Subject: Driving robot arm for automation classes

We equip technical colleges with training lines. We now want a small self-driving base with a six-axis collaborative arm, so that students can automate the carrying between benches as well. We expect to sell 50 a year, and each should cost us no more than €18,000 to build.

The arm handles 5 kg, gripper included. With a 150 mm gripper pointing down, it must reach bench tops 750 to 900 mm high, up to 750 mm from its own turning axis, and return to a taught point within 0.5 mm. The base carries a 500 x 400 mm tray with 400 N on it, where the arm sets parts down.

It must pass between benches and into our lifts, so please keep it within 900 mm long and 650 mm wide. We load it with a small hoist: 130 kg at most, with proper lifting points. It drives at 1.2 m/s on smooth indoor floors and climbs 1 in 12 access ramps. It should run 2.5 hours at an average of 350 W, on 48 V to suit our chargers.

Students walk around it. It must stop for a person in its path and have emergency stops to ISO 13850. The tool may move at 1 m/s at most, and at 0.25 m/s when the arm is led by hand.

Grippers fit a tool face to ISO 9409-1-50-4-M6 and plug into an 8-pin M8 socket. For repair, the arm must bolt onto our bench pedestals, which have a 170 mm plate with four M8 threads on a 132 mm circle.

Teachers also want the class to see the battery and its wiring with everything shut.

The designer's answer:

## What 5 kg at arm's length asks

The highest bench sets the arm. With the gripper down on a 900 mm top, the tool face is at 1,050 mm and J5's axis at 1,150. I put the shoulder at 802 mm, with links of 425 and 395 mm and a 102 mm wrist offset. The reach there is √(820² − 348²) + 102 = 844 mm.

Fully stretched, the wrist lies 922 mm out. The load alone asks 5 × 9.81 × 0.922 = 45 N m of the shoulder. The 16 kg or so of arm beyond the shoulder brings that to about 110 N m, an estimate.

## A tray in front, an arm behind

| Choice | Taken | Alternative | Why it loses |
|---|---|---|---|
| Arm's place | 200 mm cabinet at the rear end | Cabinet in the middle | Even a 900 mm base leaves (900 − 200)/2 = 350 mm each side; the tray needs 400 |
| Front suspension | Wheel and front castor share a rocker | All wheels fixed to the frame | At a ramp's foot the castors lift the drive wheels about 12 mm off the floor |
| Cabinet shell | 4 mm aluminium, about 4 kg | The same in steel, about 11 kg | 7 kg more over the rear castors |
| Joint gears | Strain wave, 100:1 | Planetary with 5′ of play | 1.3 mm of play at 920 mm; 0.5 is allowed |
| Joint sizes | Two | One for each axis | More patterns and fixtures, each for fewer pieces |

The free deck is 549 x 560 mm. The price is that J1 stands almost over the rear castors. Five 15 mm steel plates in the nose, 20 kg in all, give back 20 × 9.81 × 0.50 = 98 N m. I estimate that the base then holds 230 N m backward and 220 sideways. The level, loaded arm takes about 120, and J2's brake slips at 160. Without the plates the base would tip before that brake slips.

## Wheels that keep their grip

Two 125 mm hub motors stand at mid-length, so the base turns on the spot. Each rocker pivots 140 mm ahead of its wheel. As the castor trails, its contact lies 260 to 320 mm ahead of the wheel, which gives the wheel 120/260 to 180/320, or 46 to 56%, of the pivot's load. The rocker's shelf stops at ±4° in a window of the frame.

With 163 kg in all on a 1 in 12 ramp, 2% rolling drag included, the base needs about 165 N. That is 165 × 0.0625 / 2 = 5.2 N m a wheel.

## Six joints from two cartridges

Motor, reducer, brake and encoder read head form a cartridge that slides into a T-shaped housing from the output end. J1 to J3 share the large size and J4 to J6 the small one. J3 is oversized, but one pattern then serves 150 castings a year.

| Axis | Asked, N m | Motor, rated / peak | Reducer, continuous | Brake slips at |
|---|---|---|---|---|
| J1 | Held to 20 | 112 / 150 | 140 | 20 |
| J2 | About 110 | 112 / 150 | 140 | 160 |
| J3 | Load 24, own weight about 23 | 112 / 150 | 140 | 160 |
| J4 | Load at tool face 7.0, about 9 in all | 13 / 28 | 14 | 30 |
| J5 | Load at tool face 4.9 | 13 / 28 | 14 | 30 |
| J6 | 4.9, with the load 100 mm off axis | 13 / 28 | 14 | 30 |
| Each wheel | 5.2 | 6 / 15 | none | 8 |

On a level floor J1 bears no weight. With the arm level behind, the parked wheels resist only about 25 N m of yaw, so the controller and a lighter brake hold J1 to 20. The crossed roller bearing in each large reducer is ordered for at least 160 N m of tilt.

Each output flange enters the next link as a close spigot. In the large size, eight radial M4 screws clamp the socket onto it: at about 4,100 N each and a friction of 0.15, they pass 8 × 4,100 × 0.15 × 0.05 = 246 N m, against the 160 at which a brake slips.

## Stiff links, and a cabinet with one wall missing

The upper arm is a 90 x 3 mm tube. Through its screw holes, 150 N m gives about 10 MPa.

The class looks in through one side of the cabinet, so the other three walls carry the arm. If only the flat 96 mm of the far wall worked, less the stop button's off-centre 22.3 mm hole, 160 N m would give 160,000 / 3,930 = 41 MPa; 5052-H32 yields at about 160, or 65 where welding has softened it. Strength is ample. Stiffness, with a door opening in the rear wall, needs a test.

## Making fifty without costly tooling

The cost aim rules out die-casting tools, so round pieces are turned, hollow ones are sand-cast and most of the rest starts as laser-cut sheet.

| Pieces | Material | Process | What it asks of the shape |
|---|---|---|---|
| Joint housings, elbow | A356 | Sand cast, machined | One core; bores and faces machined |
| Carriers, output flanges, cap rings, foot, tool parts | 6061-T6 | Turned, then milled or drilled | Round outlines |
| Link tubes | 6061-T6 | Drawn tube, cut | Bonded plugs, with screws |
| Rotor shafts | C45 | Turned, ground | Journals open to the wheel |
| Base frame | S235 | Laser cut, welded | Tabs and slots locate most plates |
| Counterweights | S235 | Plasma cut | Plain stacked plates |
| Decks, end covers, side panels, cabinet | 5052-H32 | Laser cut, rolled or bent | 52 mm corners |
| Rockers | 6061-T6 | Milled | Both bores in one clamping |
| Viewing side | PET | Laser cut, bent hot | One sheet, so no post blocks the view |
| Collars | EPDM | Moulded | Stretch over the screws |
| Bands | Silicone | Cut from tube | Constant section |

Reducers, motors, brakes, encoders, hub motors, castors, battery and electrical units are bought.

## Power that stops, and a gripper that holds

A 48 V, 30 Ah pack feeds the drives through two contactors in series. Either stop button trips a relay: the motors brake on a ramp, and 0.7 s later the contactors drop and separate safe lines open, which closes every brake. The tool's standby line stays live, so a gripper keeps its part.

Two ultrasonic guards look forward and two back. Their field is 0.6 m at 1.2 m/s, where I expect to stop in 0.5.

The arm's wires run through the joints' hollow centres, 17 mm wide in the large joints and 7 in the small. Plugs that won't pass the small bore give way to ferrules. The wheel cables hang in a bow that takes the rocker's swing.

## Built from the floor up, serviced from outside

Weld the frame, then fit the rear castors from below, and the ballast and electrical units through its top. Screw down the rear deck and cabinet, then add rockers, covers, front deck and battery. The joints are built on the bench and joined from foot to wrist, the joints' leads being plugged in before their caps close.

The front deck lifts off while the cabinet stands. The power board's fuses lie behind a side hatch, and each drive board behind its joint's cap.

## Check against the brief

The model that follows still lacks the flanks' pressure-sensitive edges, stop buttons at the right height, a rim or mat for the tray, a tilt sensor and the pedestal's bus extension, which must be designed before release.

| Target | Verdict |
|---|---|
| 5 kg | To be tested: J2's estimated 110 N m leaves only 2% under its rated 112 |
| 750 mm out, tops of 750 to 900 mm | Met: 844 mm at the worst height |
| Return within 0.5 mm | To be tested; the encoder resolves 0.011 mm at 920 mm |
| 500 x 400 mm tray, 400 N | Met for size and strength: 549 x 560 mm; even if a 100 mm strip at the deck's unsupported rear edge took all 400 N, it would see 400 × 228 / 4 / 267 = 85 MPa, about half its yield point; nothing keeps the tray from sliding as the base brakes, so the deck still needs a rim or a grip mat |
| 900 x 650 mm | Met: 787 x 566 mm, over stop button, scanner and screw heads |
| 130 kg, lifting points | Estimated at 102 to 117 kg, to be weighed; four M8 threads take eye bolts, whose 13 mm thread reaches 13 − 4 = 9 mm below the deck; the top frame is only 6 mm thick, so an 8 mm steel boss is welded under each hole and tapped with it; the lift is to be tested |
| 1.2 m/s | Met forward, with the arm over the deck: 1,100°/s on a 62.5 mm radius; otherwise held to 0.3 m/s |
| 1 in 12 ramp | Torque met; the wheels' grip and the nose's estimated 1.5 mm of clearance are to be tested |
| 2.5 h at 350 W | Met: 20 Ah would last only 960 Wh × 0.85 / 350 W = 2.3 h, as 15% is kept for releasing the brakes; 350 × 2.5 / 0.85 / 48 = 21.4 Ah, or 21.4 / 0.8 = 26.8 Ah for a pack worn to the usual 80%, so the pack has 78 cells of 5 Ah, thirteen sets of six, for 30 Ah: 78 × 5 × 3.6 × 0.85 / 350 = 3.4 h new and 2.7 h worn; 70 mm long and five abreast at 22 mm, they fill 110 x 352 mm of the case's 140 x 416, which is 92 mm deep |
| 48 V | Met for the drives; do your chargers end at 13 × 4.2 = 54.6 V, give 15 A at most and fit the keyed socket with its pilot contact? |
| Stops for people; ISO 13850 | Missed at the flanks in a turn, and by both stop buttons: ISO 13850 asks for 0.6 to 1.7 m above the floor and a yellow ground, but they sit at 79 and 520 mm on grey, so they must move to the cabinet's top, onto yellow; the rest to be tested |
| Tool at 1 and 0.25 m/s | Set in the safety controller; to be tested; beside the base, where no guard looks, the arm could strike a student at 1 m/s, so the speed that ISO/TS 15066 allows there has to be worked out |
| Tool face, M8 socket, pedestal | Met for the fit, as the foot is 149 mm across; the arm controller stays in the base, so running the arm there takes a 3 m extension of the arm's bus, which isn't in the parts list yet; it leaves by a 9 mm notch under the foot, as the pedestal's plate may have no cable hole, and the base stands on its charger meanwhile, which keeps it from driving off |
| Battery and its wiring in view | Met for the pack and its leads below it; the loom on the cabinet's front wall is hidden behind the pack, and the leads to the main switch and fuses under the deck, so this stays open: will that do for the class, or must the hatch and part of the deck be clear too? |
| €18,000 | Not costed: quotes for fifty sets have to be added up before release; two joint sizes, sand castings and tabbed sheet serve it |

Trade-offs, three with work still to do:
- A gripper that points outward at full stretch must carry less.
- The flanks have no guards, so speed is held to 0.3 m/s at the corners in a turn, with lamp and sounder on. Pressure-sensitive edges along both flanks and round their corners must sit low enough to meet a shoe, still let the fuse hatch open, and halt the wheels before their give is used up; their depth, within (650 − 566) / 2 = 42 mm a side, and a corner speed low enough for it have to be worked out.
- Ramps steeper than 1 in 12 can ground the nose.
- There are no feet or castor locks, so the wheels' brakes alone hold the base on a ramp. Each must hold more than 163 × 9.81 / 12 × 0.0625 / 2 = 4.2 N m, plus 20 / 0.49 × 0.0625 = 2.6 for J1's 20 N m, as the wheels stand 0.49 m apart: 6.8 in all, so the hub motors are ordered with brakes of 8. On a ramp the arm must stay over the deck: level behind, it leaves the wheels a grip of 25 / 0.245 = 102 N, hardly above the 122 × 9.81 / 12 = 100 N that holds the base with its tray empty. Nor may the base roll down at 1.2 m/s, as the slope takes 9.81 / 12 = 0.8 m/s² from its braking. The safety controller still lacks both limits and a tilt sensor to apply them by; the downhill speed has to be worked out.
- Software alone keeps the arm off the cabinet. A hand can be crushed there, so the safety controller watches the joint angles too and stops the arm while a hand still fits between; its limits are still to be worked out.

design.py (build123d, millimetres) builds the pieces and their assembly, and ends with product, the parts list, where each made piece names the folder of its shop programs. Its other words: bodies: what moves as one, the first standing still; joins: how the copies of a body hold; joints: a tree, each at 0 in the pose drawn; stops: copies that meet at the end of a range; couples: gears, screws, belts and cables; rolls: how it runs on the floor; cables: drawn only; order: each copy with the way it comes from, and how far; show: about six seconds of the product at work; along: threaded on before the wire is fixed; carries: the load of its use; yearly: how many are made in a year; spec: the ratings, loads, sizes and flows of such a product; drives: what moves each axis; tools: tool points with their payload; tolerances: datums, sizes and fits that matter, by piece. Part 1 of 5:

FILE: design.py
"""Mobile manipulator: a six-axis collaborative arm on the cabinet of a low differential-drive base."""

import math
from functools import cache

from build123d import *


# ---------------------------------------------------------------- sizes: arm

ARM_X = 275  # J1 behind the drive axle
MOUNT_Z = 650  # face that the foot stands on
SHOULDER_H = 152
UPPER_ARM = 425
FOREARM = 395
TOOL_FACE = 100  # from the J5 axis
SHOULDER_ANGLE = 37.6  # upper arm above level
FOREARM_ANGLE = 58  # forearm below level
WRIST_ANGLE = 65.6  # J5 axis below level
RATIO = 100
PAYLOAD = 5  # kg
JOINT_GAP = 0.5  # between a housing's nose and the link that it turns
LEAD_IN = 0.5
SLIP = 0.04  # play of a pilot, off its diameter
SPIGOT_PLAY = 0.01  # of a spigot in the next link's socket, H7/g7: the radial screws clamp the socket's wall onto it
PRESS = 0.01  # a journal is ground this much over its bearing's bore, k5; the outer ring slides in H7
BOND, TUBE_BOND = 0.1, 0.4  # room for adhesive, on the diameter: in a machined bore, in a drawn one
BLEND = 3  # between a housing's barrel and its branch
SINK = 0.2  # of a countersunk head under a round face
PIN_PLAY = 0.03  # a dowel is pressed into one piece, and the other's hole is reamed this much over
PIN_ZONE = 0.02  # position of a dowel's hole to the pilot that goes in with it
GEAR_PIN_PLAY = 0.1  # in a reducer's dowel holes, which its maker places less closely


class LARGE:
    """Module of J1 to J3. z runs toward the output, from the axis of the branch, which points along +x."""
    name = "Large"
    d, nose, tail = 116, 73, -61
    branch_d, branch = 115, 75
    band, neck = 11, 112  # width and seat of the band over the radial screws
    band_bore = 109.7  # before it is stretched on
    cap_bore, cap_pcd, cap_m = 94, 104, 3
    cap_edge, cap_high, cap_floor = 1.8, 4, 1.6
    room, mouth, rim_bore, rim = 107, 108, 97, 7  # bores of the barrel
    seat, ledge, pilot = 48, 12, 86  # ledge that carries the cartridge
    socket, pocket, window = 100, 96, (34, 26)  # bores of the branch and its cable window
    radial_m, radial_n, radial_l, radial_deep = 4, 8, 12, 7.5  # screws between modules
    gear_d, gear_t, gear_pcd, gear_m, gear_n, gear_l = 107, 7, 97, 4, 8, 20  # reducer's flange
    gear_front_d, gear_back = 88, 31  # reducer's body; its back is centred in the stator's bore of the carrier
    out_d, out_pcd, out_m, out_l = 76, 60, 5, 12  # reducer's output
    in_z, in_bore, in_pcd, in_m, in_l = 25, 29, 64, 3, 8  # reducer's input; its screws go in past the bonded rotor
    lip, lip_bore, lip_seal, dish, web = 7, 90, 104, 72, 5  # output flange
    carrier_t, carrier_d, carrier_back = 5, 84, -20
    hold_m, hold_l, dowel_d, dowel_l = 3, 10, 4, 12  # screws that close the cartridge, and its dowels
    stator_d, stator_bore, stack_z, stack, winding, rim_land = 80, 58, 13, 18, 5, 1.5
    rotor_bore, shaft_flange, shaft_t, journal = 40, 72, 3, 30
    bearing_d, bearing_w = 42, 7  # 6806
    wave_t, wave_n, wave_force = 0.4, 4, 30  # its wave spring: strip, waves, newtons as fitted
    brake_d, brake_l, brake_pcd, brake_m, brake_screw_l = 70, 15, 62, 3, 16
    encoder_d, tube_d, tube_bore, tube_pitch, nut_af, nut_t = 44, 20, 17, 1, 24, 4  # cable tube and its lock nut
    shaft_bore, tube_bearing_d, tube_bearing_w = 23, 25, 4  # 2520
    board_d, board_bore, notch, grommet_bore = 88, 15, 37, 12  # the grommet passes an XT30 plug, 11.6 across its corners
    plug_at, plug_pitch, motor_pitch, data_beside = (27, 7), 5, 3.5, 9  # mouths of the plugs beside a notch
    wire, wire_r, lead_way = 2.6, 45.5, 10  # bus wires of 1.5 mm2, where they pass the motor, and the notch in the ledge
    rated, peak = 112, 150  # N m: the motor's 1.6 N m at 70% through the gear


class SMALL:
    """Module of J4 to J6, laid out as the large one."""
    name = "Small"
    d, nose, tail = 80, 51.5, -46
    branch_d, branch = 79, 50
    band, neck = 9, 76
    band_bore = 74.4
    cap_bore, cap_pcd, cap_m = 64, 72, 2.5
    cap_edge, cap_high, cap_floor = 1.6, 3.5, 1.4
    room, mouth, rim_bore, rim = 72, 73, 65, 6
    seat, ledge, pilot = 34, 8, 56
    socket, pocket, window = 68, 64, (24, 20)
    radial_m, radial_n, radial_l, radial_deep = 3, 6, 10, 7
    gear_d, gear_t, gear_pcd, gear_m, gear_n, gear_l = 72, 5, 64, 3, 6, 16
    gear_front_d, gear_back = 56, 24
    out_d, out_pcd, out_m, out_l = 45, 34, 3, 8
    in_z, in_bore, in_pcd, in_m, in_l = 19, 14, 39, 2.5, 6
    lip, lip_bore, lip_seal, dish, web = 5.5, 58, 69, 44, 3.5
    carrier_t, carrier_d, carrier_back = 4, 54, -10
    hold_m, hold_l, dowel_d, dowel_l = 2.5, 8, 3, 10
    stator_d, stator_bore, stack_z, stack, winding, rim_land = 50, 35, 9, 8, 4, 1.2
    rotor_bore, shaft_flange, shaft_t, journal = 26, 44, 2.5, 20
    bearing_d, bearing_w = 27, 4  # 6704
    wave_t, wave_n, wave_force = 0.35, 3, 27
    brake_d, brake_l, brake_pcd, brake_m, brake_screw_l = 50, 12, 43, 2.5, 12
    encoder_d, tube_d, tube_bore, tube_pitch, nut_af, nut_t = 30, 10, 7, 0.75, 14, 3
    shaft_bore, tube_bearing_d, tube_bearing_w = 13, 15, 4  # 6700
    board_d, board_bore, notch, grommet_bore = 64, 10, 27.5, 7  # grommet and tube pass the data plug, 6.4 across its corners, and then the ferrules
    plug_at, plug_pitch, motor_pitch, data_beside = (20, 5), 2, 2, 5
    wire, wire_r, lead_way = 1.6, 31, 8  # 0.5 mm2
    rated, peak = 13, 28  # the motor's 0.25 N m at 52%


PILOT_DEEP = 1.5  # recesses that centre reducer, shaft and brake
SHAFT_STEP = 1  # on the diameter, from journal to brake seat to encoder seat
SHAFT_FLAT = 0.8  # drives the brake's hub
DISC_IN, DISC_T, DISC_PLAY, HUB_PLAY = 2, 3, 0.15, 0.1  # the released disc has its play at each face
WAVE_H, WAVE_FREE, WAVE_W, WAVE_PLAY = 1.2, 2.6, 1.5, 0.4  # wave spring behind the rotor's bearing: its height fitted and free
POST_M, POST_L, BOARD_POST_L, POST_STUD, POST_AF = 2.5, 5, 7, 5, 5  # standoffs of read head and board
POST_ANGLE = 60  # first of three
PCB = 1.6
RING_T, RING_GAP, RING_M, RING_SCREW_L = 3.7, 0.5, 2, 4  # encoder rings and the rotor ring's set screw
TUBE_STEP = 1  # on the radius from the cable tube's body to its ends, on the diameter from there to the ring's seat
TUBE_PLAY = 0.1  # of the cable tube in its flange's hole
TUBE_FLAT, TUBE_CORNER, TUBE_FLOAT = 0.7, 1.5, 0.5  # the flat that clocks the cable tube, its hole's corners, and the room ahead of its bearing
LEAD_ANGLE, LEAD_HOLE, SLEEVE_D, SLEEVE_BORE = 120, 6, 6.2, 5  # where the motor's leads leave the carrier
NOTCH_W, NOTCH_ANGLES = 12, (0, -LEAD_ANGLE, LEAD_ANGLE)  # wire ways in a drive board's rim: bus, motor, brake and encoders
PLUG_IN, PLUG_BESIDE, PLUG_LEVEL = 4, 5.5, 2.5  # mouths of the brake's and the encoders' plugs, from their notch; wires above a board
HEAVY_PLUG, LIGHT_PLUG, DATA_PLUG = (20, 157), (12, 208), (11, 85)  # radius and angle of the mouths that face a board's bore
WRIST_TERMINAL, WRIST_PITCH = (10, 155), 2.54  # likewise the screw terminal of a small board and of the tool board
DATA_WAYS, BOARD_LIP = (-0.6, 1.9), 1.5  # data cable and standby wire from the middle of their plug; lip of a board's grommet
CLOCK_D, CLOCK_L, CLOCK_PROUD, CLOCK_REACH, CLOCK_PLAY = 3, 6, 1.5, 2.5, 0.05  # a pin in each spigot enters a slot in its socket
MARK_D, MARK_DEEP, MARK_IN = 2.5, 0.5, 2.5  # zero mark at a housing's nose
BRAKE_SUNK = 4.5  # counterbores of the brake
SEAL_STRETCH = 0.5  # a groove's floor is this much over its O-ring's bore
LIP_CORD, LIP_GROOVE = 2, 2.65  # greased dust seal, squeezed 12% so that it drags little
CAP_CORD, CAP_GROOVE, CAP_SPIGOT, CAP_WALL = 1.5, 2, 4, 3.2  # cap seal, squeezed 17%
CAP_SCREW_L, CAP_THREAD, CAP_LEDGE, CROWN = 6, 6, 1.2, 1

for j in (LARGE, SMALL):
    j.face = j.nose + JOINT_GAP  # where the next link begins
    j.spigot_end = j.face + j.band - LEAD_IN
    j.radial_z = j.face + (j.band - LEAD_IN) / 2
    j.gear_z = j.seat + j.carrier_t
    j.out_z = j.face + LEAD_IN
    j.dish_z = j.out_z + j.web
    j.stack_back = j.stack_z - j.stack
    j.wall_z = j.stack_back - j.winding - 1  # inside of the carrier's back wall
    j.brake_back = j.carrier_back - j.brake_l
    j.reader_z = j.brake_back - POST_L
    j.hub_z = j.carrier_back - 0.5  # where the shaft's flat begins
    j.shaft_end = j.reader_z + RING_GAP
    j.tube_end = j.reader_z - PCB - RING_GAP - RING_T
    j.tube_front = j.dish_z + j.nut_t + 0.5
    j.ring_seat = j.journal - 2 * SHAFT_STEP
    j.board_z = j.reader_z - PCB - BOARD_POST_L
    j.cap_inside = j.rim_bore - 2 * CAP_WALL
    j.cap_seal = j.rim_bore - 2 * CAP_CORD
    j.offset = j.branch + j.face  # from one module's branch axis to the next module's axis

FOOT_D, FOOT_RIM = 149, 10.5
FOOT_SKIRT_D, FOOT_SKIRT_Z, FOOT_NECK_Z = 146, 17, 62
FOOT_HOLLOW_D, FOOT_HOLLOW_Z = 106, 52
FOOT_PCD, FOOT_M, FOOT_BOLT_L = 132, 8, 30
FOOT_NOTCH, FOOT_NOTCH_ANGLE = 9, 315  # lets the bus out sideways when the arm stands on a pedestal
INSERT_M = 12  # steel inserts in the top plate take the foot's bolts
RECESS_Z, RECESS_R, RECESS_FLARE = 19.5, 7.5, 55  # bolt recesses: floor, back radius, half angle
DOWEL_D, DOWEL_SLIP_D, DOWEL_L, DOWEL_DEEP, DOWEL_ANGLES = 6, 6.1, 16, 9, (45, 225)

TUBE_WALL = 3
UPPER_TUBE_D, FORE_TUBE_D = 90, 80
PLUG_L, PLUG_WALL, SHOULDER_T = 22, 6, 3  # tube flanges
UPPER_SHOULDER_D = 105
TUBE_M, TUBE_SCREW_L = 3, 8
UPPER_SCREW_IN, FORE_SCREW_IN = 5.5, 11  # from the tube's end
UPPER_SCREW_ANGLES, FORE_SCREW_ANGLES = range(0, 360, 60), (-35, 35)
COLLAR_END, COLLAR_LIP = 90, 1.2
COLLAR_BORE = 88  # before it is stretched on
ELBOW_END, ELBOW_NECK, ELBOW_WALL = 77, 3, 4.5
UPPER_TUBE_L = UPPER_ARM - 2 * (LARGE.branch + SHOULDER_T)
FORE_TUBE_L = FOREARM - ELBOW_END - SMALL.branch - SHOULDER_T

# Tool face to ISO 9409-1-50-4-M6
TOOL_D, TOOL_PCD, TOOL_M, TOOL_RECESS, TOOL_RECESS_DEEP, TOOL_PIN = 63, 50, 6, 31.5, 6, 6
TOOL_STEP, TOOL_RIM, TOOL_SPIGOT = 6, 6, 2
TOOL_THREAD, TOOL_PIN_DEEP, TOOL_SCREW_THREAD = 7.5, 7, 7
TOOL_SCREW_PCD, TOOL_SCREW_N, TOOL_SCREW_M, TOOL_SCREW_L, TOOL_SCREW_SUNK = 71, 8, 3, 8, 3.2
TOOL_ROOM, TOOL_THROAT, TOOL_LEDGE_Z = 62, 46, 66
TOOL_BOARD_D, TOOL_BOARD_BORE, TOOL_BOARD_PCD, TOOL_PLUG_X = 60, SMALL.board_bore, 53, 16
TOOL_SOCKET_M, TOOL_SOCKET_PITCH, TOOL_SOCKET_L, TOOL_SOCKET_Z = 12, 1, 5.5, 77  # the socket's body under its head
TOOL_SOCKET_HEAD, TOOL_SOCKET_SUNK, TOOL_COUPLING = (14, 2.8), 3.5, (8, 1, 6)  # it takes an M8 x 1 plug to IEC 61076-2-104
TOOL_DOWEL_IN, TOOL_DOWEL_OUT = 6.5, 4  # depths of the holes for the tool flange's dowel: in the body, in the flange
TOOL_BODY_END = TOOL_FACE - TOOL_STEP - TOOL_RIM
TOOL_BOARD_Z = TOOL_LEDGE_Z + POST_L

# ---------------------------------------------------------------- sizes: base

LENGTH = 750
WIDTH = 560
CLEARANCE, DECK_Z, DECK_T = 15, 141, 4
CORNER = 52
SKIN, SEAM = 3, 0.6
JOINT_X = LENGTH / 2 - CORNER - 1  # where end covers and side panels meet
SEAM_X, SEAM_SCREW_X, SEAM_SCREW_Z, SEAM_M = -225, 10, (35, 115), 5
PANEL_FLANGE, PANEL_SCREW_IN = 26, 17  # under the deck
WHEEL_NOTCH = (50, 268)  # in that flange, where a drive wheel rises: length, outer edge
PANEL_SCREW_X = {"short": (-274,), "long": (-190, 90, 290)}
HATCH_X, HATCH_Z, HATCH_L, HATCH_H, HATCH_R, HATCH_GAP = 145, 66.5, 150, 85, 5, 1
HATCH_SCREW_IN, HATCH_SCREW_PITCH, HATCH_M, FINGER_R = 6, 27, 4, 11
HATCH_LAND, HATCH_MARGIN, MAGNET_D, MAGNET_T, MAGNET_PITCH = 15, 6, 6, 3, 50
FINGER_ROOM = 36  # the hatch's frame is cut away this high behind the notch

FLOOR_T, WALL_T, POST_T, SHELF_T, TOP_T = 6, 4, 6, 8, 6  # welded frame
WALL_Y, WALL_TAB, WING_X, FRONT_WING_X, BULKHEAD_X = 130, 32, 219, -213, 343  # outer faces
SPLASH_X, SPLASH_T = 66, 3  # walls between the drive wheels and the side bays
TAB_L, TAB_PLAY, TAB_SHORT = 24, 0.3, 0.5  # tabs and slots place the plates for welding
WALL_TABS, WING_TABS, BULKHEAD_TABS = (-170, 0, 170), (25, 85), (-60, 60)
BAY_X, BAY_Y, WALL_WINDOW = 124, 192, (100, 70)  # middle of a side bay, and the window that leads into it
SEAM_POST_W, SHELF_L, SHELF_W = 36, 116, 115
FLOOR_LEDGE, CASTOR_ROOM, CASTOR_ROOM_X = 4, 74, 288
TOP_SIZE, TOP_R, TOP_NOTCH = (740, 504), 25, (96, 146)  # the notch over a wheel: length, inner edge
TOP_WINDOWS = [(-244, 0, 176, 228), (31, 0, 310, 228), (281, 0, 102, 228),
               (-281, BAY_Y, 102, 92), (-140, BAY_Y, 124, 92), (BAY_X, BAY_Y, 110, 92), (281, BAY_Y, 102, 92)]  # mirrored to both sides
DECK_M, DECK_SCREWS = 4, [(x, y) for x in (-352, -216, -60, 140) for y in (-120, 120)] + [(x, y) for x in (-216, -63) for y in (-240, 240)]
LIFT_M, LIFT_BOSS_D, LIFT_POINTS = 8, 15, [(x, y) for x in (-250, 150) for y in (-138, 138)]  # plugged threads for DIN 580 eye bolts, over the long walls
COVER_M, COVER_SCREW_Y, COVER_SCREW_Z = 3, 152, (40, 112)
FLOOR_Z = CLEARANCE + FLOOR_T
UNDER_DECK = DECK_Z - DECK_T
TOP_Z = UNDER_DECK - TOP_T
INSIDE_Y = WIDTH / 2 - SKIN

WHEEL_D, TREAD_N = 125, 20
WHEEL_W, WHEEL_Y, AXLE_D, AXLE_FLAT = 45, 245, 16, 1.5
WHEEL_WELL = (-195, 60, 140)  # notch in the floor: both ends, inner edge
SET_M, SET_L, SET_PITCH = 6, 10, 14
# A rocker on each side carries a drive wheel and a front castor, and gives the wheel 46 to 56% of the load on its pivot, as the castor trails.
# The pivot lies far enough forward for the castor to lift the nose: at the foot of a 1 in 12 ramp the rocker swings 3.3 degrees,
# and the nose clears by 1.5, the floor's edge by 2.9 and the scanner by 3.6.
PIVOT_X, ROCK = -140, 4
PIVOT_BAR, PIVOT_D, PIVOT_FIT, PIVOT_PLAY, PIVOT_M, PIVOT_THREAD = 25, 20, 0.03, 0.12, 8, 16  # the journals are f7
BUSH_D, BUSH_L, BUSH_FLANGE, BUSH_T, PIVOT_WASHER = 23, 11.5, 30, 1.5, (24, 8.4, 2)  # ISO 3547 bushes, ISO 7093 washer
ROCKER_W, ROCKER_X, ROCKER_Z, ROCKER_R = 30, (-203, 25), (42, 83), 10
ROCKER_SEAT, ROCKER_NOSE, ROCKER_RISE = 86, 26, 18  # length and depth of the front end that takes the shelf, and of the slope up to it
ROCKER_CHIN = 20  # the underside rises from this far ahead of the pivot
ROCKER_SHELF_T, ROCKER_NECK, ROCKER_M, ROCKER_THREAD, ROCKER_SCREWS = 10, 40, 8, 17, (-190, -160, -130)
WHEEL_GROMMET, WHEEL_CABLE_AT = (10, 5), (-45, 95)  # hole and bore, and the place in a long wall
# The counterweight balances the arm, which stands over the rear castors. However these trail, the base holds 230 N m backward and forward,
# and 220 to the side. The level arm with its load takes 119, and 215 if J1 ran at its full 180 degrees a second; J2's brake slips at 160.
# The drive wheels carry 345 N or more with the arm over the deck; with it level behind they carry 150 N, and resist 25 N m of yaw.
WEIGHT_X, WEIGHT_PLATE, WEIGHT_N, WEIGHT_NOTCH = -242, (168, 224, 15), 5, 60
WEIGHT_M, WEIGHT_SCREW_L, WEIGHT_HOLES = 6, 90, (130, 170)  # DIN 938 studs, by their length over the floor
WEIGHT_THREAD = 18  # at the upper end, where the nuts take up the plates' rolling tolerance
WEIGHT_NUT, WEIGHT_NUT_COLLAR = (10, 5.2), (9.4, 7)  # ISO 7040: across flats and high, and the collar of its insert

CASTOR_X, CASTOR_D, CASTOR_TRAIL = 290, 75, 30
CASTOR_Y, CASTOR_H, CASTOR_W, CASTOR_T = 205, 100, 25, 2.5
CASTOR_PLATE, CASTOR_HOLES, CASTOR_M = (77, 67), (61.5, 51.5), 8
CASTOR_HUB, CASTOR_RACE, CASTOR_RACE_H, CASTOR_AXLE = 28, 50, 9, 8

STOP_Z, STOP_HEAD, STOP_RISE, STOP_TRAVEL = 79, 40, 39, 5
STOP_HOLE, STOP_THREAD, STOP_COLLAR, STOP_DEEP, STOP_KEY = 22.3, 22, 29.5, 47, 12  # IEC 60947-5-1 panel hole
FINGER_WELL = (84, 48)  # in the nose, so that fingers reach the rim of the latched head
SENSOR_Y, SENSOR_Z, SENSOR_D, SENSOR_M, SENSOR_STUB, SENSOR_NUT = 105, 112, 24, 18, 14, (24, 4)  # two guards flush with the nose, two with the tail
CAMERA, CAMERA_Z, CAMERA_PITCH, CAMERA_WINDOW = (25, 90, 22), 116, 45, (86, 18)
SWITCH_D, SWITCH_Z, SWITCH_PROUD = 54, 96.5, 6
SWITCH_Y, SWITCH_PITCH = -62, 36
INLET_D = 48
SCANNER_W, SCANNER_H, SCANNER_HEAD_D, SCANNER_HEAD_H, SCANNER_PROUD = 56, 21, 45, 18, 30
SCANNER_M, SCANNER_PITCH, BRACKET_T, BRACKET_H, BRACKET_SCREW_Z, BRACKET_PITCH = 3, 40, 4, 34, 79, 36
SCANNER_X = LENGTH / 2 + SCANNER_PROUD - SCANNER_W / 2
SCANNER_TOP = CLEARANCE + SCANNER_HEAD_H + SCANNER_H
BULKHEAD_CABLE_D, BULKHEAD_GROMMET_BORE = 14, 10

# Electrical units on the floor: length, width, height, and the x, y and turn of each copy
UNITS = {
    "Arm controller": (180, 150, 48, [(78, -36, 0)]),
    "Computer": (104, 80, 42, [(-70, 72, 0)]),
    "Safety controller": (104, 56, 50, [(-70, 0, 0)]),
    "Wheel driver": (104, 80, 34, [(-70, -72, 0)]),
    "Converter": (104, 80, 30, [(BAY_X, BAY_Y, 0)]),
    "Safety relay": (76, 56, 70, [(126, 78, 0)]),
    "Contactor": (66, 44, 58, [(58, 78, 90), (10, 78, 90)]),
}
# Their terminals: the front row and the rear row
TERMINALS = {
    "Arm controller": (("wheel minus", "wheel release", "safety link", "computer", "plus", "24 V", "safe line"),
                       ("minus", "bus plus", "bus minus", "bus data", "bus standby", "teach", "release", "48 V standby")),
    "Computer": (("camera", "wheel driver", "safety link", "24 V"), ("arm controller", "scanner", "battery", "network", "USB", "antenna")),
    "Safety controller": (("front left guard", "wheel driver", "computer", "24 V", "front right guard"),
                          ("arm controller", "rear left guard", "pilot", "lamp", "rear right guard", "relay")),
    "Wheel driver": (("computer", "safety link", "24 V"), ("left wheel", "right wheel", "minus", "release", "plus", "safe line")),
    "Converter": (("24 V arm", "24 V wheels", "24 V safety", "24 V computer", "24 V relay"), ("48 V plus", "48 V minus", "48 V relay", "48 V standby", "48 V display")),
    "Safety relay": (("arm's safe line", "wheels' safe line", "safety link", "coil 1", "coil 2", "24 V"),
                     ("release", "reset", "cabinet stop", "nose stop 1", "nose stop 2", "48 V")),
    "Contactor": (("coil", "in"), ("out", "second out")),
}
UNIT_M, UNIT_EAR, UNIT_PLATE, TERMINAL_PITCH = 4, 11, 2.5, 8
POWER_BOARD, POWER_BOARD_AT, POWER_HOLES, POWER_POST = (104, 76), (BAY_X, -BAY_Y), (94, 66), 10
POWER_TERMINALS, POWER_TERMINAL_Y, POWER_PITCH = {"drives": -31.5, "battery": -10.5, "charge": 10.5, "logic": 31.5}, 35, 9.52
HARNESS_AT, HARNESS_D, HARNESS_BORE = (258, 70), 50, 40  # through the deck
CLAMP_PAD, CLAMP_BORE, CLAMP_AXIS, CLAMP_L = 16, 7, 6, 10  # adhesive cable clamps
BUS_Y, CLAMP_Z = 67, (260, 580)
LOOM_Y, LOOM_PITCH, LOOM_SLOT = 125, 5, (52, 5)  # the flat loom up the cabinet's front wall

# ---------------------------------------------------------------- sizes: cabinet

CABINET_L, CABINET_T, PLATE_T, PLATE_OVER, CABINET_FLOOR_T = 200, 4, 10, 1, 5
CABINET_W = 480  # with its stop button, it stays within the base's width
CABINET_H = MOUNT_Z - PLATE_T - DECK_Z
DECK_SEAM_X = ARM_X - CABINET_L / 2 - 1  # the deck ahead of it lifts off while the cabinet stands
PLATE_BORE = 50
CLEAR_Y, LAP_W, LAP_END, LAP_SCREW_IN, LAP_SCREW_Z = -163, 44, 14, 11, (50, 250, 450)  # edge of the clear side
CABINET_FLOOR_RIM, CABINET_M = 38, 5
CABINET_SCREWS = [(x, y) for x in (-77, 77) for y in (-165, -70, 70, 165)]
DOOR_Y, DOOR_Z, DOOR_GAP = (-110, 150), (165, 632), 2
HINGE_Z, HINGE_L, HINGE_D = (216, 577), 54, 11
HINGE_LEAF, HINGE_T, HINGE_SCREW_Y, HINGE_SCREW_PITCH, HINGE_M = 24, 5, 15, 32, 4
LATCH_Z, LATCH_L, LATCH_ABOVE, LATCH_PROUD = 436, 130, 21, 7
HANDLE_W, HANDLE_PAST, KEY_BOSS_D, KEY_BOSS_BELOW, KEY_BOSS_H = 22, 2, 14, 85, 2
LATCH_BARREL_D, LATCH_BARREL_L, LATCH_CAM_X, LATCH_SPINDLE_L, LATCH_DISH = 27, 33, 48, 74, 5
LOCK_BOX, LOCK_BELOW = (24, 24, 21), 79
LATCH_BOSS_D, LATCH_BOSS_BELOW, LATCH_BRIDGE, LATCH_BRIDGE_T, LATCH_HEAD = 8, (25, 57), 18, 2, (7, 1)
LATCH_Y, LATCH_W, LATCH_SLOT, LATCH_SLOT_BELOW, LATCH_CAM_L, LATCH_CAM_T = 115, 34, (28, 80), 20, 42, 3
CAM_NUT, CAM_NUTS = (20, 8), 3  # across corners, high
CAM_RAMP = (5, 2)  # width and rise of the cam's edge, which draws the door in
KEEPER_Y, KEEPER_LEG, KEEPER_H = 172, 30, 22
BATTERY_Z, BATTERY_L, BATTERY_H, BATTERY_BOSS, BATTERY_CAP = 190, 92, 416, (28, 10), 4
BATTERY_Y, BATTERY_W, PLUG_BOSS, PLUG_PLAY, PLUG_LEAD = -20, 140, (44, 30, 7), 0.2, 2
KEY_W, KEY_T, KEY_Z, KEY_FLARE = 20, 6, (205, 590), 5  # a rib on the rail enters a flared groove in the pack's back
RAIL_T, RAIL_W, RAIL_TOP, STRAP_T, STRAP_W, STRAP_H, STRAP_PITCH, STRAP_PAST = 4, 80, 632, 3, 50, 22, 36, 22
BATTERY_X = ARM_X - CABINET_L / 2 + CABINET_T + RAIL_T + PLUG_PLAY + BATTERY_L / 2  # against the rail, the pack stands over its plug
SOCKET_L, SOCKET_H, PRONG_H = 78, 13, 15
SOCKET_W, SOCKET_PITCH = 60, 46
CONTACT_D, CONTACT_PITCH, CONTACT_PROUD, CONTACT_SUNK = 6, 24, 0.5, 9  # sprung contacts in the socket
DATA_PAD_D, DATA_PAD_PITCH = 3, 14  # the pack's data pair
DISPLAY, DISPLAY_Z, DISPLAY_WINDOW = (78, 69), 597, (60, 44)
PANEL_X, PANEL_Z = 250, {"stop": 520, "reset": 470, "release": 435, "teach": 400, "network": 345, "USB": 300}  # in the far wall, behind the battery
BUTTON, BUTTON_NUT = (22, 2, 19, 18), (22, 3)  # head, its height, thread and length
PORT, PORT_NUT, PORT_MOUTHS = (29, 4, 22, 26), (27, 4), {"network": (8.4, 11.9, 14), "USB": (5.1, 12.5, 9)}  # RJ45 and USB-A
PANEL_PLAY = 0.3  # of a unit's thread in its laser-cut hole
LAMP, LAMP_Y, ANTENNA, ANTENNA_Y, STUD_M = (45, 40), 130, (50, 15), 195, 12  # on the top plate, behind the foot

# Metric screws: pitch, clearance hole, key size, and the heads' diameters and heights
PITCH = {2: 0.4, 2.5: 0.45, 3: 0.5, 4: 0.7, 5: 0.8, 6: 1, 8: 1.25, 12: 1.75}
CLEAR = {2.5: 2.9, 3: 3.4, 4: 4.5, 5: 5.5, 6: 6.6, 8: 9}
CAP_HEAD = {2.5: (4.5, 2), 3: (5.5, 2.5), 4: (7, 3), 5: (8.5, 4), 6: (10, 5), 8: (13, 6)}  # ISO 4762: diameter, key
BUTTON_HEAD = {2.5: (4.7, 1.4, 1.5), 3: (5.7, 1.65, 2), 4: (7.6, 2.2, 2.5), 5: (9.5, 2.75, 3), 6: (10.5, 3.3, 4), 8: (14, 4.4, 5)}  # ISO 7380
SUNK_KEY = {3: 2, 4: 2.5, 5: 3, 6: 4}  # ISO 10642
SUNK_HEAD = 2.24  # times the thread
CLINCH_HOLE, CLINCH_D, CLINCH_H, CLINCH_SHANK = 5.4, 7.9, 2, 0.9  # M4

# ---------------------------------------------------------------- features

UP = (Align.CENTER, Align.CENTER, Align.MIN)
DOWN = (Align.CENTER, Align.CENTER, Align.MAX)
FLIP = Rot(180, 0, 0)
X, Y, Z = Vector(1, 0, 0), Vector(0, 1, 0), Vector(0, 0, 1)


def frame(origin, z, x):
    return Plane(origin, x, z).location


def polar(r, angle):
    return r * math.cos(math.radians(angle)), r * math.sin(math.radians(angle))


def circle_of(pcd, count, z=0, start=0):
    """Places evenly round a bolt circle."""
    return [Pos(*polar(pcd / 2, start + 360 * k / count), z) for k in range(count)]


def grid_of(dx, dy, z=0):
    return [Pos(sx * dx / 2, sy * dy / 2, z) for sx in (-1, 1) for sy in (-1, 1)]


def radial(d, z, angles):
    """Places on a cylinder, looking outward."""
    return [frame((*polar(d / 2, a), z), (*polar(1, a), 0), Z) for a in angles]


def chamfered(outline):
    """The points (radius, z) of an outline whose corners are (diameter, z), with a chamfer as a third number."""
    corners = [Vector(c[0] / 2, c[1]) for c in outline]
    points = []
    for k, corner in enumerate(corners):
        if len(outline[k]) == 2:
            points.append(corner)
        else:
            points += [corner + (other - corner).normalized() * outline[k][2] for other in (corners[k - 1], corners[(k + 1) % len(corners)])]
    return points


def half_section(outline):
    """The sketch that a turned piece is revolved from."""
    with BuildSketch() as section:
        with BuildLine():
            Polyline(*chamfered(outline), close=True)
        make_face()
    return Plane.XZ * section.sketch


def ring_section(outer, inner, z0, z1):
    return half_section([(inner, z0), (outer, z0), (outer, z1), (inner, z1)])


def bent_section(path, thickness, radius):
    """The section of a bent sheet. Its outside follows the path, turning left, with that inner radius."""
    with BuildSketch() as section:
        with BuildLine():
            FilletPolyline(*path, radius=radius + thickness)
            offset(amount=thickness, side=Side.LEFT)
        make_face()
    return section.sketch


def drill(places, d, depth):
    with Locations(*places):
        Cylinder(d / 2, depth, align=DOWN, mode=Mode.SUBTRACT)


def tap_blind(places, m, depth):
    """A thread of that depth, in a core hole three pitches deeper."""
    drill(places, m, depth)
    drill(places, m - PITCH[m], depth + 3 * PITCH[m])


def counterbore(m):
    return CAP_HEAD[m][0] + 0.5


def lead_in(places, d):
    with Locations(*places):
        Cone(d / 2, d / 2 + LEAD_IN, LEAD_IN, align=DOWN, mode=Mode.SUBTRACT)


def countersink(places, m, depth, sink=0):
    """A clearance hole for an ISO 10642 screw, whose head lies sink under the face."""
    top, hole = SUNK_HEAD * m + 2 * sink, CLEAR[m]
    section = half_section([(0, sink), (top + 2 * sink, sink), (hole, (hole - top) / 2), (hole, -depth), (0, -depth)])
    for place in places:
        revolve(place * section, place.z_axis, mode=Mode.SUBTRACT)


def threads(places, m, depth):
    """Tapped holes of a bought unit, as the product lists them."""
    return [{"male": False, "d": m, "pitch": PITCH[m], "from": p.position, "to": (p * Pos(0, 0, -depth)).position} for p in places]


# ---------------------------------------------------------------- joint modules, made pieces

def radial_places(j, d):
    """The screws that join an output flange's spigot to the next link."""
    return radial(d, j.radial_z, [(k + 0.5) * 360 / j.radial_n for k in range(j.radial_n)])


def branch_mate(j):
    """Where the module before lies, seen from the housing whose branch takes its output flange."""
    return frame((j.offset, 0, 0), -X, Z)


def gear_places(j, z):
    return circle_of(j.gear_pcd, j.gear_n, z, LEAD_ANGLE + 180 / j.gear_n)


def hold_places(j, z):
    """Two screws between the reducer's screws, which keep the cartridge shut against its wave spring."""
    return [Pos(*polar(j.gear_pcd / 2, LEAD_ANGLE + s * 720 / j.gear_n), z) for s in (-1, 1)]


def hold_sunk(j):
    """The depth of their counterbores, so that their tips end short of the ledge."""
    return j.gear_t + j.carrier_t - j.hold_l - 0.5


def gear_dowel(j, z):
    """One dowel clocks ledge, carrier and reducer."""
    return circle_of(j.gear_pcd, 1, z, LEAD_ANGLE + 180)


def dowel_proud(j):
    return (j.dowel_l - j.carrier_t) / 2


def out_dowel(j, z):
    return circle_of(j.out_pcd, 1, z, 180 / j.gear_n)


def lead_way(j):
    """A notch in the ledge, which the motor's leads pass as the cartridge goes in."""
    return circle_of(j.pilot + j.lead_way - 4, 1, j.seat, LEAD_ANGLE)


def zero_mark(j):
    return radial(j.d, j.nose - MARK_IN, [0])


def clock_place(j):
    return radial(j.socket, j.radial_z, [0])


def clock_slot(j):
    """The slot for a spigot's pin, from the socket's end: its outline and its depth."""
    length = 2 * CLOCK_D + CLOCK_REACH
    with BuildSketch() as outline:
        with Locations((j.socket / 2 + CLOCK_REACH - length / 2, 0)):
            SlotOverall(length, CLOCK_D + CLOCK_PLAY)
    return outline.sketch, j.radial_z - j.face + CLOCK_D / 2 + 0.5


def cut_clock_slot(j, mate):
    outline, deep = clock_slot(j)
    extrude(mate * Pos(0, 0, j.face) * outline, deep, mode=Mode.SUBTRACT)


def out_places(j, z):
    return circle_of(j.out_pcd, j.gear_n, z)


def in_places(j, z):
    return [p * FLIP for p in circle_of(j.in_pcd, 4, z)]


def brake_places(j, z):
    return [p * FLIP for p in circle_of(j.brake_pcd, 3, z)]


def post_places(j, z):
    return [p * FLIP for p in circle_of(j.brake_pcd, 3, z, POST_ANGLE)]


def cap_places(j, z):
    return [p * FLIP for p in circle_of(j.cap_pcd, 4, z, 45)]


def cut_socket(j, mate):
    """The bore for an output flange, with the band's seat and the radial screw holes round it."""
    end, floor = j.face, j.face + j.band
    bore = half_section([(0, end), (j.socket + 2 * LEAD_IN, end), (j.socket, end + LEAD_IN), (j.socket, floor), (0, floor)])
    for section in (bore, ring_section(j.d + 4, j.neck, end, floor)):
        revolve(mate * section, Axis.Z.located(mate), mode=Mode.SUBTRACT)
    countersink([mate * p for p in radial_places(j, j.neck)], j.radial_m, (j.neck - j.socket) / 2 + 1, SINK)
    cut_clock_slot(j, mate)


@cache
def housing_skin(j, stock=0):
    """Barrel and branch, blended; as cast, each end is longer by the stock."""
    with BuildPart() as skin:
        with Locations((0, 0, j.tail - stock)):
            Cylinder(j.d / 2, j.nose - j.tail + 2 * stock, rotation=(0, 0, 180), align=UP)
        with BuildSketch(Plane.YZ.rotated((90, 0, 0))):
            Circle(j.branch_d / 2)
        extrude(amount=j.branch + stock)
        fillet([e for e in skin.edges() if e.geom_type not in (GeomType.CIRCLE, GeomType.LINE)], BLEND)
    return skin.part


def cored_outline(j):
    """The wall of the barrel's cored room, from the ledge back to the rim that the cap screws go into."""
    under, taper = j.seat - j.ledge, (j.room - j.rim_bore) / 2
    return [(j.room - 4, under), (j.room, under - 2), (j.room, j.tail + j.rim + taper)]


def branch_room(j):
    """The hollow of the branch, down to the barrel's wall, and the cable window through that wall."""
    with BuildPart() as room:
        with BuildSketch(Plane.YZ):
            Circle(j.pocket / 2)
        extrude(amount=j.branch)
        Cylinder(j.d / 2, 2 * j.d, rotation=(0, 0, 180), mode=Mode.SUBTRACT)
        fillet([e for e in room.edges() if e.geom_type not in (GeomType.CIRCLE, GeomType.LINE)], BLEND)
        with BuildSketch(Plane.YZ):
            RectangleRounded(*j.window[::-1], 8)
        extrude(amount=j.branch)
    return room.part


def housing(j):
    with BuildPart() as part:
        add(housing_skin(j))
        revolve(half_section([
            (0, j.nose), (j.mouth + 2 * LEAD_IN, j.nose), (j.mouth, j.nose - LEAD_IN), (j.mouth, j.seat),
            (j.pilot, j.seat, LEAD_IN), (j.pilot, j.seat - j.ledge), *cored_outline(j), (j.rim_bore, j.tail + j.rim),
            (j.rim_bore, j.tail + LEAD_IN), (j.rim_bore + 2 * LEAD_IN, j.tail), (0, j.tail)]), Axis.Z, mode=Mode.SUBTRACT)
        add(branch_room(j), mode=Mode.SUBTRACT)
        cut_socket(j, branch_mate(j))
        drill(gear_places(j, j.seat), j.gear_m, j.ledge)
        drill(gear_dowel(j, j.seat), j.dowel_d + PIN_PLAY, j.ledge)
        drill(lead_way(j), j.lead_way, j.ledge)
        drill(zero_mark(j), MARK_D, MARK_DEEP)
        tap_blind(cap_places(j, j.tail), j.cap_m, CAP_THREAD)
    return part.part


def carrier_outline(j):
    back, inside = j.carrier_back - PILOT_DEEP, j.stator_d - 2 * j.rim_land
    seat_end, step = j.wall_z - j.bearing_w - WAVE_H, j.gear_back - 1
    return [
        (j.gear_d, j.gear_z, LEAD_IN), (j.gear_d, j.seat, LEAD_IN), (j.pilot - SLIP, j.seat), (j.pilot - SLIP, step - 3, 0.3),
        (j.carrier_d, step - 3), (j.carrier_d, back, LEAD_IN), (j.brake_d, back, 0.3), (j.brake_d, j.carrier_back),
        (j.bearing_d - 3, j.carrier_back), (j.bearing_d - 3, seat_end), (j.bearing_d, seat_end), (j.bearing_d, j.wall_z, 0.3),
        (inside, j.wall_z), (inside, j.stack_back), (j.stator_d, j.stack_back), (j.stator_d, j.gear_z, LEAD_IN)]


def lead_place(j):
    return radial(j.carrier_d, j.wall_z + LEAD_HOLE / 2 + 0.5, [LEAD_ANGLE])


def motor_carrier(j):
    """A cup for the stator and the rotor's back bearing, clamped between the reducer and the housing's ledge."""
    with BuildPart() as part:
        revolve(half_section(carrier_outline(j)), Axis.Z)
        drill(gear_places(j, j.gear_z), CLEAR[j.gear_m], j.carrier_t)
        drill(hold_places(j, j.gear_z), j.hold_m, j.carrier_t)
        drill(gear_dowel(j, j.gear_z), j.dowel_d, j.carrier_t)
        drill(brake_places(j, j.carrier_back), j.brake_m, j.wall_z - j.carrier_back)
        drill(lead_place(j), LEAD_HOLE, 8)
        lead_in(lead_place(j), LEAD_HOLE)
    return part.part


def shaft_outline(j, stock=0):
    """The stock is left for grinding, on the diameters of the journal and of the tube bearing's seat."""
    journal, seat = j.journal + PRESS + stock, j.tube_bearing_d - stock
    flange_back, brake_seat, seat_end = j.in_z - j.shaft_t, j.journal - SHAFT_STEP, j.shaft_end + j.tube_bearing_w + TUBE_FLOAT
    return [
        (j.shaft_flange - SLIP, j.in_z, 0.3), (j.shaft_flange - SLIP, flange_back, 0.3), (j.rotor_bore + 3, flange_back),
        (j.rotor_bore + 3, j.stack_z), (j.rotor_bore - SLIP, j.stack_z), (j.rotor_bore - SLIP, j.stack_back - 1, LEAD_IN),
        (j.journal + 2.5, j.stack_back - 1), (j.journal + 2.5, j.wall_z), (journal, j.wall_z), (journal, j.carrier_back + 0.5, 0.3),
        (brake_seat - SLIP, j.carrier_back + 0.5), (brake_seat - SLIP, j.shaft_end + RING_T), (j.ring_seat - SLIP, j.shaft_end + RING_T),
        (j.ring_seat - SLIP, j.shaft_end, 0.3), (seat, j.shaft_end, 0.3), (seat, seat_end), (j.shaft_bore, seat_end), (j.shaft_bore, j.in_z, 0.3)]


def flat_x(j):
    return (j.journal - SHAFT_STEP) / 2 - SHAFT_FLAT


def rotor_shaft(j):
    with BuildPart() as part:
        revolve(half_section(shaft_outline(j)), Axis.Z)
        drill(in_places(j, j.in_z - j.shaft_t), CLEAR[j.in_m], j.shaft_t)
        with Locations((flat_x(j), 0, j.hub_z)):
            Box(5, j.journal, j.d, align=(Align.MIN, Align.CENTER, Align.MAX), mode=Mode.SUBTRACT)
    return part.part


def lip_groove(j):
    """Both ends of the dust seal's groove."""
    start = j.face - j.lip + 1
    return start, start + LIP_GROOVE


def flange_outline(j):
    """The bore is turned smaller than the cable tube's hole, and countersunk to give that hole its lead-in."""
    lip_d, under, bore = j.mouth - 0.4, j.out_z - PILOT_DEEP, j.tube_d - 2 * TUBE_FLAT - 0.1
    return [
        (j.socket - SPIGOT_PLAY, j.spigot_end, LEAD_IN), (j.socket - SPIGOT_PLAY, j.face), (lip_d, j.face), (lip_d, j.face - j.lip, 0.3),
        (j.lip_bore, j.face - j.lip), (j.lip_bore, under), (j.out_d, under, 0.3), (j.out_d, j.out_z),
        (bore, j.out_z, TUBE_FLAT + 0.3), (bore, j.dish_z, 0.2), (j.dish, j.dish_z), (j.dish, j.spigot_end, LEAD_IN)]


def tube_hole(j, corner=TUBE_CORNER):
    """A round with one flat: it clocks the cable tube, and holds it while its nut is turned."""
    with BuildSketch() as section:
        Circle((j.tube_d + TUBE_PLAY) / 2)
        split(bisect_by=Plane.YZ.offset(tube_flat(j)[0] + TUBE_PLAY / 2), keep=Keep.BOTTOM)
        if corner:
            fillet(section.vertices(), corner)
    return section.sketch


def output_flange(j):
    with BuildPart() as part:
        revolve(half_section(flange_outline(j)), Axis.Z)
        revolve(ring_section(j.d, j.lip_seal + SEAL_STRETCH, *lip_groove(j)), Axis.Z, mode=Mode.SUBTRACT)
        extrude(Pos(0, 0, j.out_z) * tube_hole(j), j.web, dir=Z, mode=Mode.SUBTRACT)
        drill(out_places(j, j.dish_z), CLEAR[j.out_m], j.web)
        drill(out_dowel(j, j.dish_z), j.dowel_d, j.web)
        tap_blind(radial_places(j, j.socket), j.radial_m, j.radial_deep)
        drill(clock_place(j), CLOCK_D, CLOCK_L - CLOCK_PROUD)
    return part.part


def tube_thread(j):
    """Both ends of the cable tube's thread, which begins inside the flange."""
    return j.dish_z - 1.5 * j.tube_pitch, j.tube_front


def tube_flat(j):
    """From the axis to the cable tube's flat, and where the flat begins."""
    return j.tube_d / 2 - TUBE_FLAT, j.out_z + 0.2


def cable_tube_outline(j):
    """The body's front shoulder seats on the output flange, and so sets the gap of the encoder ring on the last shoulder; the bearing lies between."""
    seat, body, ring_seat = j.tube_d + PRESS, j.tube_d + 2 * TUBE_STEP, j.tube_d - TUBE_STEP - SLIP
    shoulder = j.shaft_end + j.tube_bearing_w
    return [(ring_seat, j.tube_end, 0.2), (ring_seat, j.tube_end + RING_T), (seat, j.tube_end + RING_T, 0.2), (seat, shoulder), (body, shoulder, 0.3),
            (body, j.out_z, 0.1), (j.tube_d, j.out_z), (j.tube_d, j.tube_front, 0.7 * j.tube_pitch), (j.tube_bore, j.tube_front, 0.3), (j.tube_bore, j.tube_end, 0.3)]


def cable_tube(j):
    """Turns with the output: it guards the wires from the rotor and carries the output encoder's ring. Without its nut it slides out toward the cap."""
    x, z = tube_flat(j)
    with BuildPart() as part:
        revolve(half_section(cable_tube_outline(j)), Axis.Z)
        with Locations((x, 0, z)):
            Box(5, j.tube_d, j.tube_front - z, align=(Align.MIN, Align.CENTER, Align.MIN), mode=Mode.SUBTRACT)
    return part.part


def cap_groove(j):
    start = j.tail + 1
    return start, start + CAP_GROOVE


def cap_outline(j):
    spigot = j.rim_bore - 0.1
    return [
        (spigot, j.tail + CAP_SPIGOT, 0.3), (spigot, j.tail), (j.d, j.tail), (j.d, j.tail - j.cap_edge),
        (j.cap_bore + 1, j.tail - j.cap_high), (j.cap_bore, j.tail - j.cap_high), (j.cap_bore, j.tail - CAP_LEDGE),
        (j.cap_inside, j.tail - CAP_LEDGE), (j.cap_inside, j.tail + CAP_SPIGOT, 0.3)]


def cap_counterbore(j):
    return BUTTON_HEAD[j.cap_m][0] + 0.3


def cap_ring(j):
    with BuildPart() as part:
        revolve(half_section(cap_outline(j)), Axis.Z)
        revolve(ring_section(j.rim_bore, j.cap_seal + SEAL_STRETCH, *cap_groove(j)), Axis.Z, mode=Mode.SUBTRACT)
        drill(cap_places(j, j.tail - j.cap_high), cap_counterbore(j), j.cap_high - j.cap_floor)
        drill(cap_places(j, j.tail - j.cap_high), CLEAR[j.cap_m], j.cap_high)
    return part.part


def cap_cover(j):
    """A slightly crowned plastic disc, bonded on the ring's ledge."""
    r, thick = j.cap_bore / 2 - 0.2, j.cap_high - CAP_LEDGE
    with BuildPart() as part:
        with BuildSketch(Plane.XZ):
            with BuildLine():
                Polyline((0, thick + CROWN), (0, 0), (r, 0), (r, thick))
                TangentArc((0, thick + CROWN), (r, thick), tangent=(1, 0))
            make_face()
        revolve(axis=Axis.Z)
    return part.part


def band(j):
    """A silicone ring stretched over the radial screws; drawn with its free bore, it stands 1 prouder when on"""
    with BuildPart() as part:
        revolve(ring_section(j.d, j.band_bore, 0, j.band), Axis.Z)
    return part.part


def drive_board(j):
    """Controller, three-phase bridge, brake switch and bus transceiver of one joint. Its connectors face the cap."""
    with BuildPart() as part:
        with BuildSketch():
            Circle(j.board_d / 2)
            Circle(j.board_bore / 2, mode=Mode.SUBTRACT)
            with Locations(*[Rot(0, 0, a) * Pos(j.notch + NOTCH_W / 2, 0) for a in NOTCH_ANGLES]):
                Circle(NOTCH_W / 2, mode=Mode.SUBTRACT)
            with Locations(*circle_of(j.brake_pcd, 3, 0, POST_ANGLE)):
                Circle(POST_M / 2 + 0.1, mode=Mode.SUBTRACT)
        extrude(amount=PCB)
    return part.part


def make_large_housing():
    return housing(LARGE)


def make_small_housing():
    return housing(SMALL)


def make_large_motor_carrier():
    return motor_carrier(LARGE)


def make_small_motor_carrier():
    return motor_carrier(SMALL)


def make_large_rotor_shaft():
    return rotor_shaft(LARGE)


def make_small_rotor_shaft():
    return rotor_shaft(SMALL)


def make_large_output_flange():
    return output_flange(LARGE)


def make_small_output_flange():
    return output_flange(SMALL)


def make_large_cable_tube():
    return cable_tube(LARGE)


def make_small_cable_tube():
    return cable_tube(SMALL)


def make_large_cap_ring():
    return cap_ring(LARGE)


def make_small_cap_ring():
    return cap_ring(SMALL)


def make_large_cap_cover():
    return cap_cover(LARGE)


def make_small_cap_cover():
    return cap_cover(SMALL)

def make_large_band():
    return band(LARGE)


def make_small_band():
    return band(SMALL)


def make_large_drive_board():
    return drive_board(LARGE)


def make_small_drive_board():
    return drive_board(SMALL)


# ---------------------------------------------------------------- joint modules, bought pieces

def input_end(j):
    """Diameter and front of the reducer's input flange."""
    return j.shaft_flange + 4, j.gear_back - 0.4


def reducer_case(j):
    """Circular spline and outer race of the crossed roller bearing."""
    top, flange_top, bore = j.out_z - PILOT_DEEP - 1, j.gear_z + j.gear_t, j.in_bore + 7
    with BuildPart() as part:
        revolve(half_section([
            (j.stator_d - SLIP, j.gear_back, LEAD_IN), (j.stator_d - SLIP, j.gear_z), (j.gear_d, j.gear_z, LEAD_IN),
            (j.gear_d, flange_top, LEAD_IN), (j.gear_front_d, flange_top), (j.gear_front_d, top, LEAD_IN), (j.out_d + 0.2, top),
            (j.out_d + 0.2, j.gear_z + 2), (bore, j.gear_z + 2), (bore, j.gear_back)]), Axis.Z)
        drill(gear_places(j, flange_top), CLEAR[j.gear_m], j.gear_t)
        drill(hold_places(j, flange_top), CLEAR[j.hold_m], j.gear_t)
        drill(hold_places(j, flange_top), counterbore(j.hold_m), hold_sunk(j))
        drill(gear_dowel(j, flange_top), j.dowel_d + GEAR_PIN_PLAY, j.gear_t)
    return part.part


def reducer_output(j):
    """Flexspline and inner race."""
    with BuildPart() as part:
        revolve(half_section([
            (j.in_bore + 7, j.gear_z + 2.2), (j.out_d - SLIP, j.gear_z + 2.2, LEAD_IN), (j.out_d - SLIP, j.out_z, LEAD_IN),
            (j.in_bore + 7, j.out_z, LEAD_IN)]), Axis.Z)
        drill(out_places(j, j.out_z), j.out_m, j.out_l - j.web + 2)
        drill(out_dowel(j, j.out_z), j.dowel_d + GEAR_PIN_PLAY, j.dowel_l - j.web + 1)
    return part.part


def reducer_input(j):
    """Wave generator on its hollow shaft."""
    d, front = input_end(j)
    with BuildPart() as part:
        revolve(half_section([
            (j.in_bore, j.in_z), (j.shaft_flange, j.in_z), (j.shaft_flange, j.in_z - PILOT_DEEP, 0.3), (d, j.in_z - PILOT_DEEP, 0.3),
            (d, front), (j.in_bore + 6.8, front), (j.in_bore + 6.8, j.out_z - 2), (j.in_bore, j.out_z - 2)]), Axis.Z)
        drill(in_places(j, j.in_z), j.in_m, front - j.in_z)
    return part.part


def stator(j):
    """Lamination stack with potted end windings."""
    coil, inside = j.stator_d - 2 * j.rim_land - 1.5, j.stator_bore + 1
    front, back = j.stack_z + j.winding, j.stack_back - j.winding
    with BuildPart() as part:
        revolve(half_section([
            (j.stator_d - SLIP, j.stack_back), (j.stator_d - SLIP, j.stack_z), (coil, j.stack_z), (coil, front, 1), (inside, front, 1),
            (inside, j.stack_z), (j.stator_bore, j.stack_z), (j.stator_bore, j.stack_back), (inside, j.stack_back),
            (inside, back, 1), (coil, back, 1), (coil, j.stack_back)]), Axis.Z)
    return part.part


def rotor(j):
    with BuildPart() as part:
        revolve(ring_section(j.stator_bore - 1.2, j.rotor_bore, j.stack_back, j.stack_z), Axis.Z)
    return part.part


def bearing_ring(bore, d, width, front, outer):
    """The balls are drawn as a ridge on the inner ring, which runs in the outer ring's groove."""
    section, back, play = d - bore, front - width, 0.06 * outer
    seat, land = d if outer else bore, bore + 0.4 * section + 2 * play
    crest, flank = bore + 0.7 * section + 2 * play, width / 4 - play
    with BuildPart() as part:
        revolve(half_section([(seat, back), (land, back), (land, back + flank), (crest, back + flank), (crest, front - flank),
                              (land, front - flank), (land, front), (seat, front)]), Axis.Z)
    return part.part


def rotor_bearing(j, outer):
    return bearing_ring(j.journal, j.bearing_d, j.bearing_w, j.wall_z, outer)


def tube_bearing(j, outer):
    """Centres the cable tube and its encoder ring in the end of the rotor shaft, where its outer ring floats."""
    return bearing_ring(j.tube_d, j.tube_bearing_d, j.tube_bearing_w, j.shaft_end + j.tube_bearing_w, outer)


def thin_nut(m, across, high):
    with BuildPart() as part:
        with BuildSketch():
            RegularPolygon(across / 2, 6, major_radius=False)
            Circle(m / 2, mode=Mode.SUBTRACT)
        extrude(amount=high)
    return part.part


def wave_spring(j):
    """Presses the bearing's outer ring forward, and takes up the stack's tolerance and the shaft's growth."""
    outer, rise = (j.bearing_d - WAVE_PLAY) / 2, (WAVE_H - j.wave_t) / 2
    rims = [Edge.make_spline([(*polar(r, a), rise + polar(rise, j.wave_n * a)[0]) for a in range(0, 360, 5)], periodic=True) for r in (outer - WAVE_W, outer)]
    with BuildPart() as part:
        extrude(Face.make_surface_from_curves(*rims), j.wave_t, dir=Z)
    return part.part


def lead_sleeve(j):
    with BuildPart() as part:
        revolve(ring_section(SLEEVE_D, SLEEVE_BORE, (j.stator_d - j.carrier_d) / 2 + 0.1, LEAD_IN), Axis.Z)
    return part.part


def brake_body(j):
    """Friction plate, armature, springs and coil, closed round the disc."""
    z, bore, chamber = j.carrier_back, j.journal + 6, j.brake_pcd - 6
    plate, armature = z - DISC_IN, z - DISC_IN - DISC_T - 2 * DISC_PLAY
    with BuildPart() as part:
        revolve(half_section([
            (j.brake_d - SLIP, z, 0.3), (j.brake_d - SLIP, j.brake_back, LEAD_IN), (bore, j.brake_back), (bore, armature),
            (chamber, armature), (chamber, plate), (bore, plate), (bore, z)]), Axis.Z)
        drill(brake_places(j, j.brake_back), CLEAR[j.brake_m], j.brake_l)
        drill(brake_places(j, j.brake_back), counterbore(j.brake_m), BRAKE_SUNK)
        drill(post_places(j, j.brake_back), POST_M, POST_STUD + 1)
    return part.part


def hub_section(j, play=0):
    """A round with two flats, on which the brake's disc slides."""
    with BuildSketch() as section:
        Circle((j.journal + 5 + play) / 2)
        Rectangle(j.d, j.journal + 3 + play, mode=Mode.INTERSECT)
    return section.sketch


def brake_hub(j):
    """Keyed on the shaft's flat, between the flat's end and the rotor's encoder ring."""
    with BuildPart() as part:
        with BuildSketch(Plane.XY.offset(j.hub_z)):
            add(hub_section(j))
            with BuildSketch(mode=Mode.SUBTRACT):
                Circle((j.journal - SHAFT_STEP) / 2)
                split(bisect_by=Plane.YZ.offset(flat_x(j) + SLIP / 2), keep=Keep.BOTTOM)
        extrude(amount=j.shaft_end + RING_T + HUB_PLAY - j.hub_z)
    return part.part


def brake_disc(j):
    """Lined on both faces, it floats on its hub; drawn released."""
    with BuildPart() as part:
        with BuildSketch(Plane.XY.offset(j.carrier_back - DISC_IN - DISC_PLAY)):
            Circle((j.brake_pcd - 7) / 2)
            add(hub_section(j, SLIP), mode=Mode.SUBTRACT)
        extrude(amount=-DISC_T)
    return part.part


def ring_screw_place(d):
    return radial(d, RING_T / 2, [0])


def encoder_ring(j, bore, screwed=False):
    with BuildPart() as part:
        revolve(half_section([(bore, 0, 0.1), (j.encoder_d, 0), (j.encoder_d, RING_T), (bore, RING_T, 0.1)]), Axis.Z)
        if screwed:
            drill(ring_screw_place(j.encoder_d), RING_M, j.encoder_d / 2)
    return part.part


def read_head(j):
    """Reads the rotor's ring on one face and the output's on the other."""
    with BuildPart() as part:
        revolve(ring_section(j.brake_d, j.tube_bearing_d + 1, j.reader_z - PCB, j.reader_z), Axis.Z)
        drill(post_places(j, j.reader_z - PCB), POST_M + 0.2, PCB)
    return part.part


def o_ring(bore, cord):
    with BuildPart() as part:
        Torus((bore + cord) / 2, cord / 2)
    return part.part


# ---------------------------------------------------------------- links

FOOT_MATE = frame((0, 0, SHOULDER_H), -Z, X)
ELBOW_MATE = Pos(0, 0, -LARGE.offset)
FOOT_TOP = SHOULDER_H - LARGE.face


def foot_outline():
    floor = FOOT_TOP - LARGE.band
    return [
        (FOOT_D, 0, LEAD_IN), (FOOT_D, FOOT_RIM), (FOOT_SKIRT_D, FOOT_SKIRT_Z), (LARGE.d, FOOT_NECK_Z), (LARGE.d, floor),
        (LARGE.neck, floor), (LARGE.neck, FOOT_TOP), (LARGE.socket, FOOT_TOP, LEAD_IN), (LARGE.socket, floor), (LARGE.pocket, floor),
        (LARGE.pocket, FOOT_HOLLOW_Z + 5), (FOOT_HOLLOW_D, FOOT_HOLLOW_Z), (FOOT_HOLLOW_D, 0, LEAD_IN)]


def dowel_places(z):
    return [Pos(*polar(FOOT_PCD / 2, a), z) for a in DOWEL_ANGLES]


def recess_outline():
    """A bolt recess from above: a vee whose point is rounded about the bolt."""
    point = FOOT_PCD / 2 - RECESS_R / math.sin(math.radians(RECESS_FLARE))
    dx, dy = polar(45, RECESS_FLARE)
    with BuildSketch() as outline:
        Polygon((point, 0), (point + dx, -dy), (point + dx, dy), align=None)
        fillet(outline.vertices().sort_by(Axis.X)[0], RECESS_R)
    return outline.sketch
